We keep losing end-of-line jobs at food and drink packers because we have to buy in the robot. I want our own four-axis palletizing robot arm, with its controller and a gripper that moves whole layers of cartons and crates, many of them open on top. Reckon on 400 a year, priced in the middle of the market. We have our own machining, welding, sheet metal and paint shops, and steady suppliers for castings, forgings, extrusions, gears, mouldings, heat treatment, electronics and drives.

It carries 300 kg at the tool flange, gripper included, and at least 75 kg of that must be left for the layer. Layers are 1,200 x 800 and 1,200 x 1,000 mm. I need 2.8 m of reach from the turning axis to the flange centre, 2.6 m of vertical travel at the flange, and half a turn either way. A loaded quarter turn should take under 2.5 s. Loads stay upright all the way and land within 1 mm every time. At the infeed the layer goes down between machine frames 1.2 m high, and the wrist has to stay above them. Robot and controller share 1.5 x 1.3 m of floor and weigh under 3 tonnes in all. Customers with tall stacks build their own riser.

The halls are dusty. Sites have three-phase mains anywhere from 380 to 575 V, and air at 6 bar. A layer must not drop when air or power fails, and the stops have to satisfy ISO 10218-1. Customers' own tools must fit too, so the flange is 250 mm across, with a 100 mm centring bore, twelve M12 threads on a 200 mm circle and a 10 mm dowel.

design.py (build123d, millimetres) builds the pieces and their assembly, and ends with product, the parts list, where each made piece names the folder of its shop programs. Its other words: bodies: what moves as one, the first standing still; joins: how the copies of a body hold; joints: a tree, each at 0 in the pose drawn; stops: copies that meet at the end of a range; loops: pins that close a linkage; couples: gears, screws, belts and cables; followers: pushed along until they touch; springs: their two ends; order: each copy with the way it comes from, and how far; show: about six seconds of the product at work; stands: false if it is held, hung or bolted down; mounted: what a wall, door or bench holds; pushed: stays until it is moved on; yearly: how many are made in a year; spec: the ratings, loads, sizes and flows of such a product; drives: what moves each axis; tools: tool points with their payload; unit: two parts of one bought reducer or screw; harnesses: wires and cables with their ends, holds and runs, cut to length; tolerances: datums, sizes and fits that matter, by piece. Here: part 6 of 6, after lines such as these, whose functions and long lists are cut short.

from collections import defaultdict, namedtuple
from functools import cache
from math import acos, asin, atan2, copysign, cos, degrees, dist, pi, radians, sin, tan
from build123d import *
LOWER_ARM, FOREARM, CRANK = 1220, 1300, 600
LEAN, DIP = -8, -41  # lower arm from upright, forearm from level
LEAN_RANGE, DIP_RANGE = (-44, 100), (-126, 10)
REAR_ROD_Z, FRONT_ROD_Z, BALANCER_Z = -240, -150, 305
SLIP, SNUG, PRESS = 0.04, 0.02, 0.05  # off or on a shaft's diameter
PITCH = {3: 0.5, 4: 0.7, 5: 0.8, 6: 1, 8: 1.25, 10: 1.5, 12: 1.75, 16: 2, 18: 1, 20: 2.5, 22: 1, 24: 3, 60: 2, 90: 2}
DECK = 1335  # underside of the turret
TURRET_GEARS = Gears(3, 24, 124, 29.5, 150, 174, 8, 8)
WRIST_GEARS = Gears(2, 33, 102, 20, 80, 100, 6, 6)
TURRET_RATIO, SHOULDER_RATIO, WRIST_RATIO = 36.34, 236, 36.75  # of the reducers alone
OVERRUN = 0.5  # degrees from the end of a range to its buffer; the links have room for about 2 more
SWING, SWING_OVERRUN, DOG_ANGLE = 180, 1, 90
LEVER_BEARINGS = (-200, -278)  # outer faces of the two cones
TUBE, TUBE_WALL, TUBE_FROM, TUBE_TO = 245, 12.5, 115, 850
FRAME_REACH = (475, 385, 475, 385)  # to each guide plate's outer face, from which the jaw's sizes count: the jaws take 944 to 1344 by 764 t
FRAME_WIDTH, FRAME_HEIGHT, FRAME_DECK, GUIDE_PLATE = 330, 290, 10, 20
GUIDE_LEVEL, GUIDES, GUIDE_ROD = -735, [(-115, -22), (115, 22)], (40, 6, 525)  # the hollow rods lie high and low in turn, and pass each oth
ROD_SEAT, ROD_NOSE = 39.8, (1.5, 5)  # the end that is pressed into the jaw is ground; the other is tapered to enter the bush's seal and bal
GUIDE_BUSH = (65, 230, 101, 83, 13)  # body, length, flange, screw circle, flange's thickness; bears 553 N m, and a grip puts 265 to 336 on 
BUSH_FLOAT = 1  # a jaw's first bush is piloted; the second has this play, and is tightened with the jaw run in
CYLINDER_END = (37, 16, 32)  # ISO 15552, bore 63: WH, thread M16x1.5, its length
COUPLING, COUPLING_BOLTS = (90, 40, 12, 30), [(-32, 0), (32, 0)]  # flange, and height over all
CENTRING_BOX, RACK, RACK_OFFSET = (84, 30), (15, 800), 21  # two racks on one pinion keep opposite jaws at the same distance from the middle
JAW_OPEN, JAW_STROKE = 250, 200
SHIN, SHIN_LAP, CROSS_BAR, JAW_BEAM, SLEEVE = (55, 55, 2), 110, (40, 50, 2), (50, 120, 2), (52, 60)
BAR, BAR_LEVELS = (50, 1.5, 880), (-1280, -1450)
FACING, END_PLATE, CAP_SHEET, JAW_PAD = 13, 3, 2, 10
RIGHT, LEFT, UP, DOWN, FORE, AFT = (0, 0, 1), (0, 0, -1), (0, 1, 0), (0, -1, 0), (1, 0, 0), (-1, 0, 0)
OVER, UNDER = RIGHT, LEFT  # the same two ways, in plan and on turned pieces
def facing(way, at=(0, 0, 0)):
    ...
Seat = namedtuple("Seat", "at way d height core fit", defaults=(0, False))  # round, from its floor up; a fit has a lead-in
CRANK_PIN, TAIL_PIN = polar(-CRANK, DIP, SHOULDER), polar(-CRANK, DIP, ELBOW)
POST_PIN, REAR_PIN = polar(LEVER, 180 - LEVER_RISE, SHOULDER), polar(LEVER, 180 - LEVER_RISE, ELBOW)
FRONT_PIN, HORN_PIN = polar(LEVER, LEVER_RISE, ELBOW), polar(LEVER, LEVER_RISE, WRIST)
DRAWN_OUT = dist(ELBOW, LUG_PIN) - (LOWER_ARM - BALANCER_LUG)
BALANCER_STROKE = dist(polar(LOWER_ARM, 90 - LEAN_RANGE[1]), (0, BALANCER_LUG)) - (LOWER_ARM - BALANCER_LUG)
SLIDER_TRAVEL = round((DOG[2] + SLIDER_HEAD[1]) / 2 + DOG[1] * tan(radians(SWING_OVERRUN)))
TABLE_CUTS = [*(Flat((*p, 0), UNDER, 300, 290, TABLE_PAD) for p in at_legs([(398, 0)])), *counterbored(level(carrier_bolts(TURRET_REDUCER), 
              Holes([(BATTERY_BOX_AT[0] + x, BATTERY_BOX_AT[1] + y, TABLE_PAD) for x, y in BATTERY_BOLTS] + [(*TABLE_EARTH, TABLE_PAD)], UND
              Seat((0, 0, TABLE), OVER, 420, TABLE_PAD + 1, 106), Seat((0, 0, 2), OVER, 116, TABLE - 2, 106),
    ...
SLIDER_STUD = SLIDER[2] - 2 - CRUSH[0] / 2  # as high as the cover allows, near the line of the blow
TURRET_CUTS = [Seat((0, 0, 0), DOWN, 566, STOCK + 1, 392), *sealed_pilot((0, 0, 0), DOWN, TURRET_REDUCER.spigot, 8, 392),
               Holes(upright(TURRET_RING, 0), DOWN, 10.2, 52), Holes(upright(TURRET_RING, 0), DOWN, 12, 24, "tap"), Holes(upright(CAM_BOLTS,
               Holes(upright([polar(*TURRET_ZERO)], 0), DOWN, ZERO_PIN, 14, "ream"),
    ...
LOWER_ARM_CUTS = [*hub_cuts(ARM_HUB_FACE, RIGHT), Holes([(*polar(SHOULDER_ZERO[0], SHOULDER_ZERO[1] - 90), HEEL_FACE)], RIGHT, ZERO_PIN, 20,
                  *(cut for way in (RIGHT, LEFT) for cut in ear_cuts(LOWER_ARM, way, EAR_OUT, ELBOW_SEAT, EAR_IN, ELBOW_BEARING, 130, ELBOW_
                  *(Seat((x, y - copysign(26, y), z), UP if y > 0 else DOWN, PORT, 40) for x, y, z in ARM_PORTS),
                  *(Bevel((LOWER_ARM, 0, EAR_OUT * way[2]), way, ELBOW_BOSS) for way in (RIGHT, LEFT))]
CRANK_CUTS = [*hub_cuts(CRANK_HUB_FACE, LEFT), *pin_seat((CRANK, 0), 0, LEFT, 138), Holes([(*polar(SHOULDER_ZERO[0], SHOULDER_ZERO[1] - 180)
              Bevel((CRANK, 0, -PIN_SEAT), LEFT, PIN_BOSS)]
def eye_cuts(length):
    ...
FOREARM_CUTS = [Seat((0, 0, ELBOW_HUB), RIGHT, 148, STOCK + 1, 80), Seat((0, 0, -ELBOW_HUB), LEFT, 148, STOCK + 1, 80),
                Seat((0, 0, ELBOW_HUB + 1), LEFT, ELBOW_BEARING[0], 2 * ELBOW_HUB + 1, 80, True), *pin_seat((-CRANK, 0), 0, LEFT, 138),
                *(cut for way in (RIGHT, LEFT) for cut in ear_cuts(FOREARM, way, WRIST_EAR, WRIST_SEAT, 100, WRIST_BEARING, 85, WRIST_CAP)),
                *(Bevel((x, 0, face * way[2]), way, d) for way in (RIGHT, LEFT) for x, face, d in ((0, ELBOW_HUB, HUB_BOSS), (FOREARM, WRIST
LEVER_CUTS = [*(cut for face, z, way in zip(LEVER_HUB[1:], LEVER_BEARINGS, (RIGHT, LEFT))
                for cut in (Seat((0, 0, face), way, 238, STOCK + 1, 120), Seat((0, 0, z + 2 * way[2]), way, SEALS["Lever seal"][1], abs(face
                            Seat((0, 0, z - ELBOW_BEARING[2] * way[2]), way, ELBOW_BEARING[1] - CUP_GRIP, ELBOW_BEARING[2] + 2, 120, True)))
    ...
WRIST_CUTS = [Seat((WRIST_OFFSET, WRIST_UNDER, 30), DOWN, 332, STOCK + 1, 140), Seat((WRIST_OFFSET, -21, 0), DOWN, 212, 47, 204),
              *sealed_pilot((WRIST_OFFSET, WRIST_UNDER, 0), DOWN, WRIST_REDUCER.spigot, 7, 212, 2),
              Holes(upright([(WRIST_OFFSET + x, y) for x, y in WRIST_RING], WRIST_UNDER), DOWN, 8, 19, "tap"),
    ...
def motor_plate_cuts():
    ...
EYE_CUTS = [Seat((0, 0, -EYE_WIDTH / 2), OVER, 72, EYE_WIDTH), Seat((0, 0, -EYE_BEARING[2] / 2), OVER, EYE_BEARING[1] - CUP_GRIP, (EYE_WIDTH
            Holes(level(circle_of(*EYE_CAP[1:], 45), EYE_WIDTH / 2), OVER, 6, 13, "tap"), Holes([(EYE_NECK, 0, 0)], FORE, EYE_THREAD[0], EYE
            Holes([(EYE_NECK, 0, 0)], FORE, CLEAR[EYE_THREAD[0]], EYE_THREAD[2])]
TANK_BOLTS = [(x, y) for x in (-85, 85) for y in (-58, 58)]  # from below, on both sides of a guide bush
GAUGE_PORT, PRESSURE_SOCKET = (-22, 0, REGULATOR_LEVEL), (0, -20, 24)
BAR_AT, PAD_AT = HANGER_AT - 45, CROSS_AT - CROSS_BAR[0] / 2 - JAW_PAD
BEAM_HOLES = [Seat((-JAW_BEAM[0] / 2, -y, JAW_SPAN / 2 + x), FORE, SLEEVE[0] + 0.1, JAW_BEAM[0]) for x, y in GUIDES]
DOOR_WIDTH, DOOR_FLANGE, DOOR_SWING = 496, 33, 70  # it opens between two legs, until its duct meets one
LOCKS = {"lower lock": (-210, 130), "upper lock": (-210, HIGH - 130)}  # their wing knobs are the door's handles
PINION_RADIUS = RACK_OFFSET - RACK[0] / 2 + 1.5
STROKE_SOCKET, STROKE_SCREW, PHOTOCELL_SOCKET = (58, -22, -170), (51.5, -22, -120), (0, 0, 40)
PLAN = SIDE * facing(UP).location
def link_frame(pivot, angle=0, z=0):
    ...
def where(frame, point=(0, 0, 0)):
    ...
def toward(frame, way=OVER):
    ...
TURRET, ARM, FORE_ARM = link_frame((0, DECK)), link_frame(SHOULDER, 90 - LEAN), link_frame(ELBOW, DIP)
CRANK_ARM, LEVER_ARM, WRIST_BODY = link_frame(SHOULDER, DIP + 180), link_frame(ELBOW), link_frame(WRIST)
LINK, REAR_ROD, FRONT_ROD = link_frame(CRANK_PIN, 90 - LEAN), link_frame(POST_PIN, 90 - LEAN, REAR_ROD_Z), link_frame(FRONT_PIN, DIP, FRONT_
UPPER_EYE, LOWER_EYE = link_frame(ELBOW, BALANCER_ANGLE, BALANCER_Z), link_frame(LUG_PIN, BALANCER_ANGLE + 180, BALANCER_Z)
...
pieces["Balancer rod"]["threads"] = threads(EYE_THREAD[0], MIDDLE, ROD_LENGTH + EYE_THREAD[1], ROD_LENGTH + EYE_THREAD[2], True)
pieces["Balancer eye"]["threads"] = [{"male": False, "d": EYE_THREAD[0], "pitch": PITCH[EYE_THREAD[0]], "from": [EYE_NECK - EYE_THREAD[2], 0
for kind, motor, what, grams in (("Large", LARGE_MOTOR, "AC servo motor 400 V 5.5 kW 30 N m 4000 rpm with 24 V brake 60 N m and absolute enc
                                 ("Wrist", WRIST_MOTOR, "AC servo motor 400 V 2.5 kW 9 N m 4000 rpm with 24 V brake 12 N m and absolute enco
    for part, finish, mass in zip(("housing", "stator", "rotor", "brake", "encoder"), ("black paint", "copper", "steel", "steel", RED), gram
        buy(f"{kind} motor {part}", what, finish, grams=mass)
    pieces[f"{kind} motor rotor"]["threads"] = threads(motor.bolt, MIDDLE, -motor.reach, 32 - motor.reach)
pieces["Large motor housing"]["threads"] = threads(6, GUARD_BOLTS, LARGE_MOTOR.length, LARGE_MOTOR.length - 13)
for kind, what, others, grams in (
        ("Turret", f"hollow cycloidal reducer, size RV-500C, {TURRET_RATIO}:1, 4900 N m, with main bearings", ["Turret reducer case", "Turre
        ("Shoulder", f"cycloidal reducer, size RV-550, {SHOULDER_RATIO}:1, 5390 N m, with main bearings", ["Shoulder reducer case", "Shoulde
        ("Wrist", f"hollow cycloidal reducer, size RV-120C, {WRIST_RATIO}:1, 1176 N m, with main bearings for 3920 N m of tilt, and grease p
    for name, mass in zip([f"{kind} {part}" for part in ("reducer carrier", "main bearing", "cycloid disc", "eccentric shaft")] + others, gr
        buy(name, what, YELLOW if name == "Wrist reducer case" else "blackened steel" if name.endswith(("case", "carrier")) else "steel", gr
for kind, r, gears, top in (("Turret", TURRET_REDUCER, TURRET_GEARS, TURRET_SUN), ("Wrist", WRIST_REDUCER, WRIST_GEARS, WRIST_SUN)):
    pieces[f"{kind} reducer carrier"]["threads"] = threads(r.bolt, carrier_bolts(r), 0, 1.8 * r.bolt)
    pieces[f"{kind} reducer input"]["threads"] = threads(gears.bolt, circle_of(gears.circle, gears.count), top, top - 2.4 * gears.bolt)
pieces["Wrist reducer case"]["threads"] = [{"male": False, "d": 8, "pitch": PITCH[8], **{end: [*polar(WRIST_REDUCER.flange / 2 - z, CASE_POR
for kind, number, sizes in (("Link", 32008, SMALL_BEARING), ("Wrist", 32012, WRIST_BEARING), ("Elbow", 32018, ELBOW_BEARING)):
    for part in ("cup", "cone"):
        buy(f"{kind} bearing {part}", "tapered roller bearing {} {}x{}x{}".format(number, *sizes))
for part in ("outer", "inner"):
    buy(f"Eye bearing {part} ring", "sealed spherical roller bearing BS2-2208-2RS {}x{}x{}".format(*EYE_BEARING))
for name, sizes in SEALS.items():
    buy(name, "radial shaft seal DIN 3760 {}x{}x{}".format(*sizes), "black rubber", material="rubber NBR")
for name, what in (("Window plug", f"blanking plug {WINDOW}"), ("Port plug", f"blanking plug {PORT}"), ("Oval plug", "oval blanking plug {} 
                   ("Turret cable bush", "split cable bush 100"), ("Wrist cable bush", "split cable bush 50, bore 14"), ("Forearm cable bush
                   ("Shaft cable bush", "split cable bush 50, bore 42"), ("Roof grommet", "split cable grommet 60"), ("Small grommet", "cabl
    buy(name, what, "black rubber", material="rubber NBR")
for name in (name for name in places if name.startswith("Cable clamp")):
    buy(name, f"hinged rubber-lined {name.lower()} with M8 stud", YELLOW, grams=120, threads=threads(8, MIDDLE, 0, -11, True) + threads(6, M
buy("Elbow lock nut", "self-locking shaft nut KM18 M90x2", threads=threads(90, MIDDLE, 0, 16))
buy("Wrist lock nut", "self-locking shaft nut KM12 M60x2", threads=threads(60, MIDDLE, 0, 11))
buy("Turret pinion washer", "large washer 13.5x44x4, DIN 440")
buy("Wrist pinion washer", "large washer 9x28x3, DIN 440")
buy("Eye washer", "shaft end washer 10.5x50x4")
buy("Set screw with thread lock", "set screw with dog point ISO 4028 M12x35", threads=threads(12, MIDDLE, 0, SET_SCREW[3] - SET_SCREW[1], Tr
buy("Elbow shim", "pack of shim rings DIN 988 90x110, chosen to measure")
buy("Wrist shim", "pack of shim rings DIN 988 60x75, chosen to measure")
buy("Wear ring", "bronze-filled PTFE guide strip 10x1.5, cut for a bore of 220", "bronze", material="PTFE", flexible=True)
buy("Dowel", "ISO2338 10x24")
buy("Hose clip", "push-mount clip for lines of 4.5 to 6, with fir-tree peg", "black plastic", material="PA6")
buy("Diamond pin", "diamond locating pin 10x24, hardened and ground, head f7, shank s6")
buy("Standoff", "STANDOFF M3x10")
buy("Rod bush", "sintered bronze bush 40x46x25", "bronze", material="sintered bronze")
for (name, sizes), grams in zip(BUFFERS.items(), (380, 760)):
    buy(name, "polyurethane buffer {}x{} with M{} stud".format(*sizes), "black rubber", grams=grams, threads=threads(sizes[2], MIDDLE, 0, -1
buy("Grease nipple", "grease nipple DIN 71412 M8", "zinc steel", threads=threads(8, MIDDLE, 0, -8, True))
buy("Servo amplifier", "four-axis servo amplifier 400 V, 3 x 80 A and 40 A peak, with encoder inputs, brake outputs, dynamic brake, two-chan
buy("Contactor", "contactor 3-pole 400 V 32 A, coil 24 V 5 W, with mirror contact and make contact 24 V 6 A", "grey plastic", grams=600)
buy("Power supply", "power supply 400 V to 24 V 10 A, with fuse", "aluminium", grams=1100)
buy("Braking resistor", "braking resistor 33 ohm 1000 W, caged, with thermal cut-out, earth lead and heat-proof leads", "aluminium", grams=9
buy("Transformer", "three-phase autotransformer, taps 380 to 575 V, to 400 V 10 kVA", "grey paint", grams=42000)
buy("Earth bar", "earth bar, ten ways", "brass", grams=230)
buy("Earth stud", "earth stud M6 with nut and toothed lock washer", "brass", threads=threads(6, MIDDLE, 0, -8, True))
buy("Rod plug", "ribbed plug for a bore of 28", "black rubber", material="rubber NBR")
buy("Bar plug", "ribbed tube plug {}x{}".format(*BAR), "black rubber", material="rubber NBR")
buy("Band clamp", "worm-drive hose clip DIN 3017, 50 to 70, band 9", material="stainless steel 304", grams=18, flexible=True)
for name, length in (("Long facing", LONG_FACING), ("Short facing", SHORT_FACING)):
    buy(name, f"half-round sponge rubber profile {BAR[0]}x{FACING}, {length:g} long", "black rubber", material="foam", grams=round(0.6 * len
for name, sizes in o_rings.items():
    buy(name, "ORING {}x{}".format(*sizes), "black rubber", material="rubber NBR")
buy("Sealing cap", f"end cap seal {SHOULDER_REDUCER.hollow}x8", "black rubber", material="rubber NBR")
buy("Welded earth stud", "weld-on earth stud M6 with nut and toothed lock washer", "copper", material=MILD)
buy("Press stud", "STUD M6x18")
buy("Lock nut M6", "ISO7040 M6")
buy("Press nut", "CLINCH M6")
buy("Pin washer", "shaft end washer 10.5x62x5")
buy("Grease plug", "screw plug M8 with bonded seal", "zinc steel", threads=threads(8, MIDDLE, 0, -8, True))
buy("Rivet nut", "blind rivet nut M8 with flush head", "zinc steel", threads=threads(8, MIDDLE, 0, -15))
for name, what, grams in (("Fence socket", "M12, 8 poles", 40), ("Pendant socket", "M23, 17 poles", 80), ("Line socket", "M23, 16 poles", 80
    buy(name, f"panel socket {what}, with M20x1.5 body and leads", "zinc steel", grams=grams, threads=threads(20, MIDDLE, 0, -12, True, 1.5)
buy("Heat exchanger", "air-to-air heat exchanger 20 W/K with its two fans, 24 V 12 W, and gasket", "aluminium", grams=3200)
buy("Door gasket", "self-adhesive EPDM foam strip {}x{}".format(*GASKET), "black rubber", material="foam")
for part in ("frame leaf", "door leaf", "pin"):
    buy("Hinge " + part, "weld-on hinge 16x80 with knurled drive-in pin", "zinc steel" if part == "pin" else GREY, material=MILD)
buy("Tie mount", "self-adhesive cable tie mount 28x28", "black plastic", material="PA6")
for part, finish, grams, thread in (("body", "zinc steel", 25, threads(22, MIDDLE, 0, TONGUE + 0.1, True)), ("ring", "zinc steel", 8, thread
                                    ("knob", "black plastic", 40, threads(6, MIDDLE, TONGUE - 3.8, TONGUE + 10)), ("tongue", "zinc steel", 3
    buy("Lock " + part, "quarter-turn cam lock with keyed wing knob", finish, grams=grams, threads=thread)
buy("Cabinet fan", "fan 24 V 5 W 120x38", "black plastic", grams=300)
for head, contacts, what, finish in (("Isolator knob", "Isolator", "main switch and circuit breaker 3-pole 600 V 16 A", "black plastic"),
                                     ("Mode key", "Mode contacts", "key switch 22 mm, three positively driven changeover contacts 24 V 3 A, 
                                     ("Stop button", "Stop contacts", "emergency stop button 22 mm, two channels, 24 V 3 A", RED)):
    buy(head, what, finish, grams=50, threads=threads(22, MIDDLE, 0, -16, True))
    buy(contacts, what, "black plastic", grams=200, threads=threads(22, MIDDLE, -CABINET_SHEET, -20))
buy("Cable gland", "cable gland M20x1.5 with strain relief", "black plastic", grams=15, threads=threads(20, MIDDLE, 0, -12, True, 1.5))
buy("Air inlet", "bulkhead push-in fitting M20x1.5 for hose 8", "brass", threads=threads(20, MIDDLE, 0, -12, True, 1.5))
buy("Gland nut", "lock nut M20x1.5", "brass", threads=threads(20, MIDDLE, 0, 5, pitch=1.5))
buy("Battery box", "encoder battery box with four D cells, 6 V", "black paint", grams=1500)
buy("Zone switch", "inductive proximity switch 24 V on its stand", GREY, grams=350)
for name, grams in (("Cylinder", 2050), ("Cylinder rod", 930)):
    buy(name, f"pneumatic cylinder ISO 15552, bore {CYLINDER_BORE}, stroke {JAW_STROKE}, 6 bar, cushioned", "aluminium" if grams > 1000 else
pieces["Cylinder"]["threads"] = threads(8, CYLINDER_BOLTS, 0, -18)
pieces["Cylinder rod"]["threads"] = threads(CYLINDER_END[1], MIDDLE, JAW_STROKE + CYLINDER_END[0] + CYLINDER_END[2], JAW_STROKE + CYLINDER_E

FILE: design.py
buy("Rod coupling", "floating flange coupling M16x1.5 with lock nut, 2 of radial play", "zinc steel", grams=420, threads=threads(CYLINDER_END[1], MIDDLE, -COUPLING[3] - 8, -4, pitch=1.5))
for part, finish, grams in (("box", "aluminium", 450), ("pinion", "steel", 90), ("rack", "steel", 1000)):
    buy("Centring " + part, "rack and pinion set, module 1.5: pinion box and two round racks {}x{}".format(*RACK), finish, grams=grams)
pieces["Centring rack"]["threads"] = threads(8, MIDDLE, 0, -20)
buy("Stroke sensor", "magnetic position sensor 24 V, range 215, for a T-slot", "black plastic", grams=80,
    threads=[{"male": False, "d": 3, "pitch": PITCH[3], "from": STROKE_SCREW, "to": [32.6, *STROKE_SCREW[1:]]}])
buy("Layer sensor", "diffuse photoelectric sensor 24 V M18x1, range 1000, with lock nut", "zinc steel", grams=50, threads=threads(18, MIDDLE, 0, -20, True))
buy("Air tank", "aluminium air reservoir 5 l, 16 bar, with check valve and bleed valve", "#b02028 paint", grams=1800, threads=threads(6, TANK_BOLTS, 0, 18))
buy("Filter regulator", "air filter regulator 5 um, 0.5 to 8.5 bar, with gauge, locking knob, bracket and push-in fittings for hose 8", "light grey plastic", grams=480,
    threads=[{"male": False, "d": 10, "pitch": 1, "from": GAUGE_PORT, "to": [GAUGE_PORT[0] + 10, *GAUGE_PORT[1:]]}])
buy("Pressure switch", "electronic pressure switch 24 V, 0 to 10 bar, M10x1, with M8 socket", "black plastic", grams=70, threads=threads(10, MIDDLE, 0, -8, True, 1))
buy("Tool outlet", "feed-through block with M12 socket and push-in union for hose 8", "black plastic", grams=180)
buy("Guide bush", "flanged linear ball bush, triple length, TRF40UU", grams=2950)
buy("Valve terminal", "valve terminal 24 V, four 5/3 valves, closed in the middle, with check valves, separate coil supply, four sensor inputs and CAN node", "light grey plastic", grams=1900)


def hinge(name, on, moves, frame, way=OVER, **more):
    return {"name": name, "type": "hinge", "on": on, "moves": moves, "at": where(frame), "axis": toward(frame, way), **more}


def slide(name, on, moves, frame, span):
    return {**hinge(name, on, moves, frame, range=span), "type": "slide"}


def loop(a, b, frame):
    return {"between": [a, b], "at": where(frame), "axis": toward(frame)}


def drive(axis, rated, peak, speed):
    return {"joint": axis, "by": [motors[axis][4], motors[axis][3]], "rated": rated, "peak": peak, "speed": speed, "brake": True}


def bored_to_size(cuts):
    """Bearing seats and pilots are gauged on the machine, to IT7."""
    seats = [cut for cut in cuts if isinstance(cut, Seat) and cut.fit]
    return {"general": "ISO 2768-mK", "features": [{"at": list(Vector(s.at) + Vector(s.way) * max(s.height / 2, s.height - 10)), "d": s.d, "size": "H7" if s.d == round(s.d, 1) else "JS7"} for s in seats]}


BORED = {"Table": TABLE_CUTS, "Turret": TURRET_CUTS, "Lower arm": LOWER_ARM_CUTS, "Crank": CRANK_CUTS, "Forearm": FOREARM_CUTS, "Elbow lever": LEVER_CUTS, "Wrist body": WRIST_CUTS,
         "Rear link": eye_cuts(LOWER_ARM), "Rear rod": eye_cuts(LOWER_ARM), "Front rod": eye_cuts(FOREARM), "Balancer eye": EYE_CUTS,
         "Motor plate": motor_plate_cuts()}
# A jaw's two rods and its two bushes differ in their distance by 0.15 at most, which the floating bush takes up.
GUIDE_TOLERANCES = {
    "Guide plate": {"general": "ISO 2768-mK", "datums": [[0, 60, GUIDE_PLATE]],
                    "features": [{"at": [*at, GUIDE_PLATE / 2], "d": GUIDE_BUSH[0] + play, "size": size, "position": 0.1} for at, play, size in zip(GUIDES, (0, BUSH_FLOAT), ("H7", "H9"))]},
    "Rod sleeve": {"general": "ISO 2768-mK", "features": [{"at": [0, 0, SLEEVE[1] / 2], "d": ROD_SEAT - PRESS, "size": "JS7", "position": 0.05}]},
    "Jaw beam": {"general": "ISO 2768-mK", "features": [{"at": [(JAW_BEAM[0] - JAW_BEAM[2]) / 2, *seat.at[1:]], "d": seat.d, "position": 0.2} for seat in BEAM_HOLES]}}
LAYER = (1200, 1000)
CLAMP = {jaw: (side + BAR[0]) / 2 + FACING - BAR_AT - reach for jaw, side, reach in zip(JAWS, 2 * LAYER, FRAME_REACH)}


product = {
    "name": "Four-axis palletizing robot arm, 300 kg, with layer gripper",
    "yearly": 400,
    "pieces": pieces,
    "bodies": dict(bodies),
    "joins": joins,

    # Just past both ends of their ranges axis 1 meets a crush tube, and axes 2 and 3 meet buffers.
    # The pivots without a range follow through the loops.
    "joints": [
        hinge("J1", "base", "turret", PLAN * Pos(0, 0, DECK - 48), range=[-SWING, SWING]),
        hinge("J2", "turret", "lower arm", ARM * Pos(0, 0, 200), LEFT, range=[a - LEAN for a in LEAN_RANGE], after={"J3": -25 - DIP}),
        hinge("J3", "turret", "crank", CRANK_ARM * Pos(0, 0, -120), range=[a - DIP for a in DIP_RANGE], after={"J2": 65 - LEAN}),
        hinge("elbow", "lower arm", "forearm", FORE_ARM),
        hinge("link pin", "crank", "rear link", LINK),
        hinge("lever pivot", "forearm", "lever", LEVER_ARM * Pos(0, 0, sum(LEVER_BEARINGS) / 2)),
        hinge("post pin", "turret", "rear rod", REAR_ROD),
        hinge("lever pin", "lever", "front rod", FRONT_ROD),
        hinge("wrist pivot", "forearm", "wrist", WRIST_BODY),
        hinge("J4", "wrist", "flange", WRIST_PLAN * Pos(0, 0, -100), range=[-270, 270], after={"J2": 30}),
        hinge("balancer eye", "forearm", "balancer", UPPER_EYE),
        slide("balancer stroke", "balancer", "balancer rod", BALANCER * Pos(0, 0, TUBE_TO), [-DRAWN_OUT - 1, BALANCER_STROKE]),
        slide("guide disc", "balancer", "guide disc", DISC_AT * Pos(0, 0, 30), [(-DRAWN_OUT - 1) / 2, BALANCER_STROKE / 2]),
        slide("stop slider", "base", "stop slider", STOP_SLIDE * facing(UP, (0, 0, SLIDER_STUD)).location, [-SLIDER_TRAVEL, SLIDER_TRAVEL]),
        *(hinge(f"centring {k}", "flange", f"centring {k}", frame) for k, frame in enumerate(places["Centring pinion"], 1)),
        hinge("J1 gear", "base", "J1 gear", PLAN * Pos(0, 0, DECK - 48)),
        hinge("J4 gear", "flange", "J4 gear", WRIST_PLAN * Pos(0, 0, -100)),
        *(hinge(axis + " rotor", "wrist" if axis == "J4" else "turret", axis + " rotor", motors[axis][1]) for axis in motors),
        *(slide(jaw, "flange", jaw, frame * GUIDE, [-JAW_STROKE, 0]) for jaw, frame in JAWS.items()),
        hinge("door", "base", "door", DOOR_HINGES[0], UP, range=[0, DOOR_SWING], after=dict.fromkeys(LOCKS, 90), holds_by=["Lock tongue-1", "Cabinet shell-1"]),
        *(hinge(lock, "door", lock, frame, holds_by=[f"Lock tongue-{k}", "Cabinet shell-1"]) for k, (lock, frame) in enumerate(zip(LOCKS, places["Lock knob"]), 1)),
    ],
    "loops": [loop("rear link", "forearm", link_frame(TAIL_PIN)), loop("rear rod", "lever", link_frame(REAR_PIN, 0, REAR_ROD_Z)),
              loop("front rod", "wrist", link_frame(HORN_PIN, 0, FRONT_ROD_Z)), loop("balancer rod", "turret", LOWER_EYE)],
    "stops": [*({"joint": jaw, "at": at, "between": [f"Cylinder rod-{k}", f"Cylinder-{k}"]} for k, jaw in enumerate(JAWS, 1) for at in (-JAW_STROKE, 0)),
              {"joint": "stop slider", "at": SLIDER_TRAVEL, "between": ["Crush tube-1", "Table-1"]}, {"joint": "stop slider", "at": -SLIDER_TRAVEL, "between": ["Crush tube-2", "Table-1"]},
              {"joint": "J2", "at": LEAN_RANGE[1] + OVERRUN - LEAN, "between": ["Lower arm-1", "Buffer-1"]}, {"joint": "J2", "at": LEAN_RANGE[0] - OVERRUN - LEAN, "between": ["Lower arm-1", "Large buffer-1"]},
              {"joint": "J3", "at": DIP_RANGE[0] - OVERRUN - DIP, "between": ["Crank-1", "Buffer-3"]}, {"joint": "J3", "at": DIP_RANGE[1] + OVERRUN - DIP, "between": ["Crank-1", "Buffer-4"]}],
    "followers": [{"joint": "stop slider", "between": ["Stop slider-1", "Stop dog-1"], "pushed": True}],
    "couples": [
        {"follows": "J1 gear", "drive": "J1", "ratio": TURRET_RATIO + 1, "between": ["Turret reducer input-1", "Turret reducer case-1"], "unit": True},
        {"follows": "J1 rotor", "drive": "J1", "ratio": -TURRET_RATIO * TURRET_GEARS.wheel / TURRET_GEARS.pinion, "between": ["Turret pinion-1", "Turret gear-1"]},
        {"follows": "J2 rotor", "drive": "J2", "ratio": -SHOULDER_RATIO, "between": ["Shoulder input gear-1", "Shoulder reducer carrier-1"], "unit": True},
        {"follows": "J3 rotor", "drive": "J3", "ratio": -SHOULDER_RATIO, "between": ["Shoulder input gear-2", "Shoulder reducer carrier-2"], "unit": True},
        {"follows": "J4 gear", "drive": "J4", "ratio": -WRIST_RATIO - 1, "between": ["Wrist reducer input-1", "Wrist reducer carrier-1"], "unit": True},
        {"follows": "J4 rotor", "drive": "J4", "ratio": WRIST_RATIO * WRIST_GEARS.wheel / WRIST_GEARS.pinion, "between": ["Wrist pinion-1", "Wrist gear-1"]},
        {"follows": "guide disc", "drive": "balancer stroke", "ratio": 0.5, "between": ["Outer spring-2", "Balancer piston-1"]},  # it floats between two like nests
        *(couple for k in (1, 2) for couple in (
            {"follows": f"centring {k}", "drive": f"jaw {k}", "ratio": -degrees(1 / PINION_RADIUS), "between": [f"Centring pinion-{k}", f"Centring rack-{2 * k - 1}"], "unit": True},
            {"follows": f"jaw {k + 2}", "drive": f"centring {k}", "ratio": -radians(PINION_RADIUS), "between": [f"Centring rack-{2 * k}", f"Centring pinion-{k}"], "unit": True})),
    ],
    "springs": springs,
    # Rated is the lesser of the reducer's rating and motor x ratio x 0.8. With the payload in the worst pose,
    # axis 2 holds 5.3 kN m beside the balancer, and axis 3 holds 5.4; the rest, up to the peak, speeds them up.
    "drives": [drive("J1", 4400, 12250, 55), drive("J2", 5390, 13400, 90), drive("J3", 5390, 13400, 100), drive("J4", 790, 2400, 190),
               *({"joint": jaw, "by": [f"Cylinder-{k}", f"Cylinder rod-{k}"], "rated": 1680, "peak": 1680, "speed": 150} for k, jaw in enumerate(JAWS, 1))],
    # The 300 kg are rated at the flange and include the gripper's 210 kg, which leaves 90 kg for a layer
    "tools": [{"on": "Tool flange-1", "at": where(TOOL), "payload_kg": 300}],
    "tolerances": {**{name: bored_to_size(cuts) for name, cuts in BORED.items()}, **GUIDE_TOLERANCES},
    "harnesses": harnesses,
    "order": steps[0],
    "mounted": ["Floor plate-1"],  # by twelve anchors, which belong to the site and are left out
    "stands": False,
    "show": [{"move": {"J2": 38, "J3": 8}, "seconds": 1.2}, {"move": CLAMP, "seconds": 0.8},
             {"move": {"J2": 20, "J3": 36}, "seconds": 1}, {"move": {"J1": -95, "J4": 95}, "seconds": 2.4},
             {"move": {"J2": 74, "J3": 34}, "seconds": 1.2}, {"move": dict.fromkeys(JAWS, 0), "seconds": 0.8},
             {"move": {"J2": 20, "J3": 36}, "seconds": 1}, {"move": {"J1": 0, "J2": 0, "J3": 0, "J4": 0}, "seconds": 2.4}],
    "spec": {"grams": 1940000 + 290000 + 200000,  # robot with pedestal and controller; floor plate and gripper are estimates
             "volts": 400, "watts": 3000},  # three-phase, mean power; the gripper also takes air at 6 bar through its hoses
}
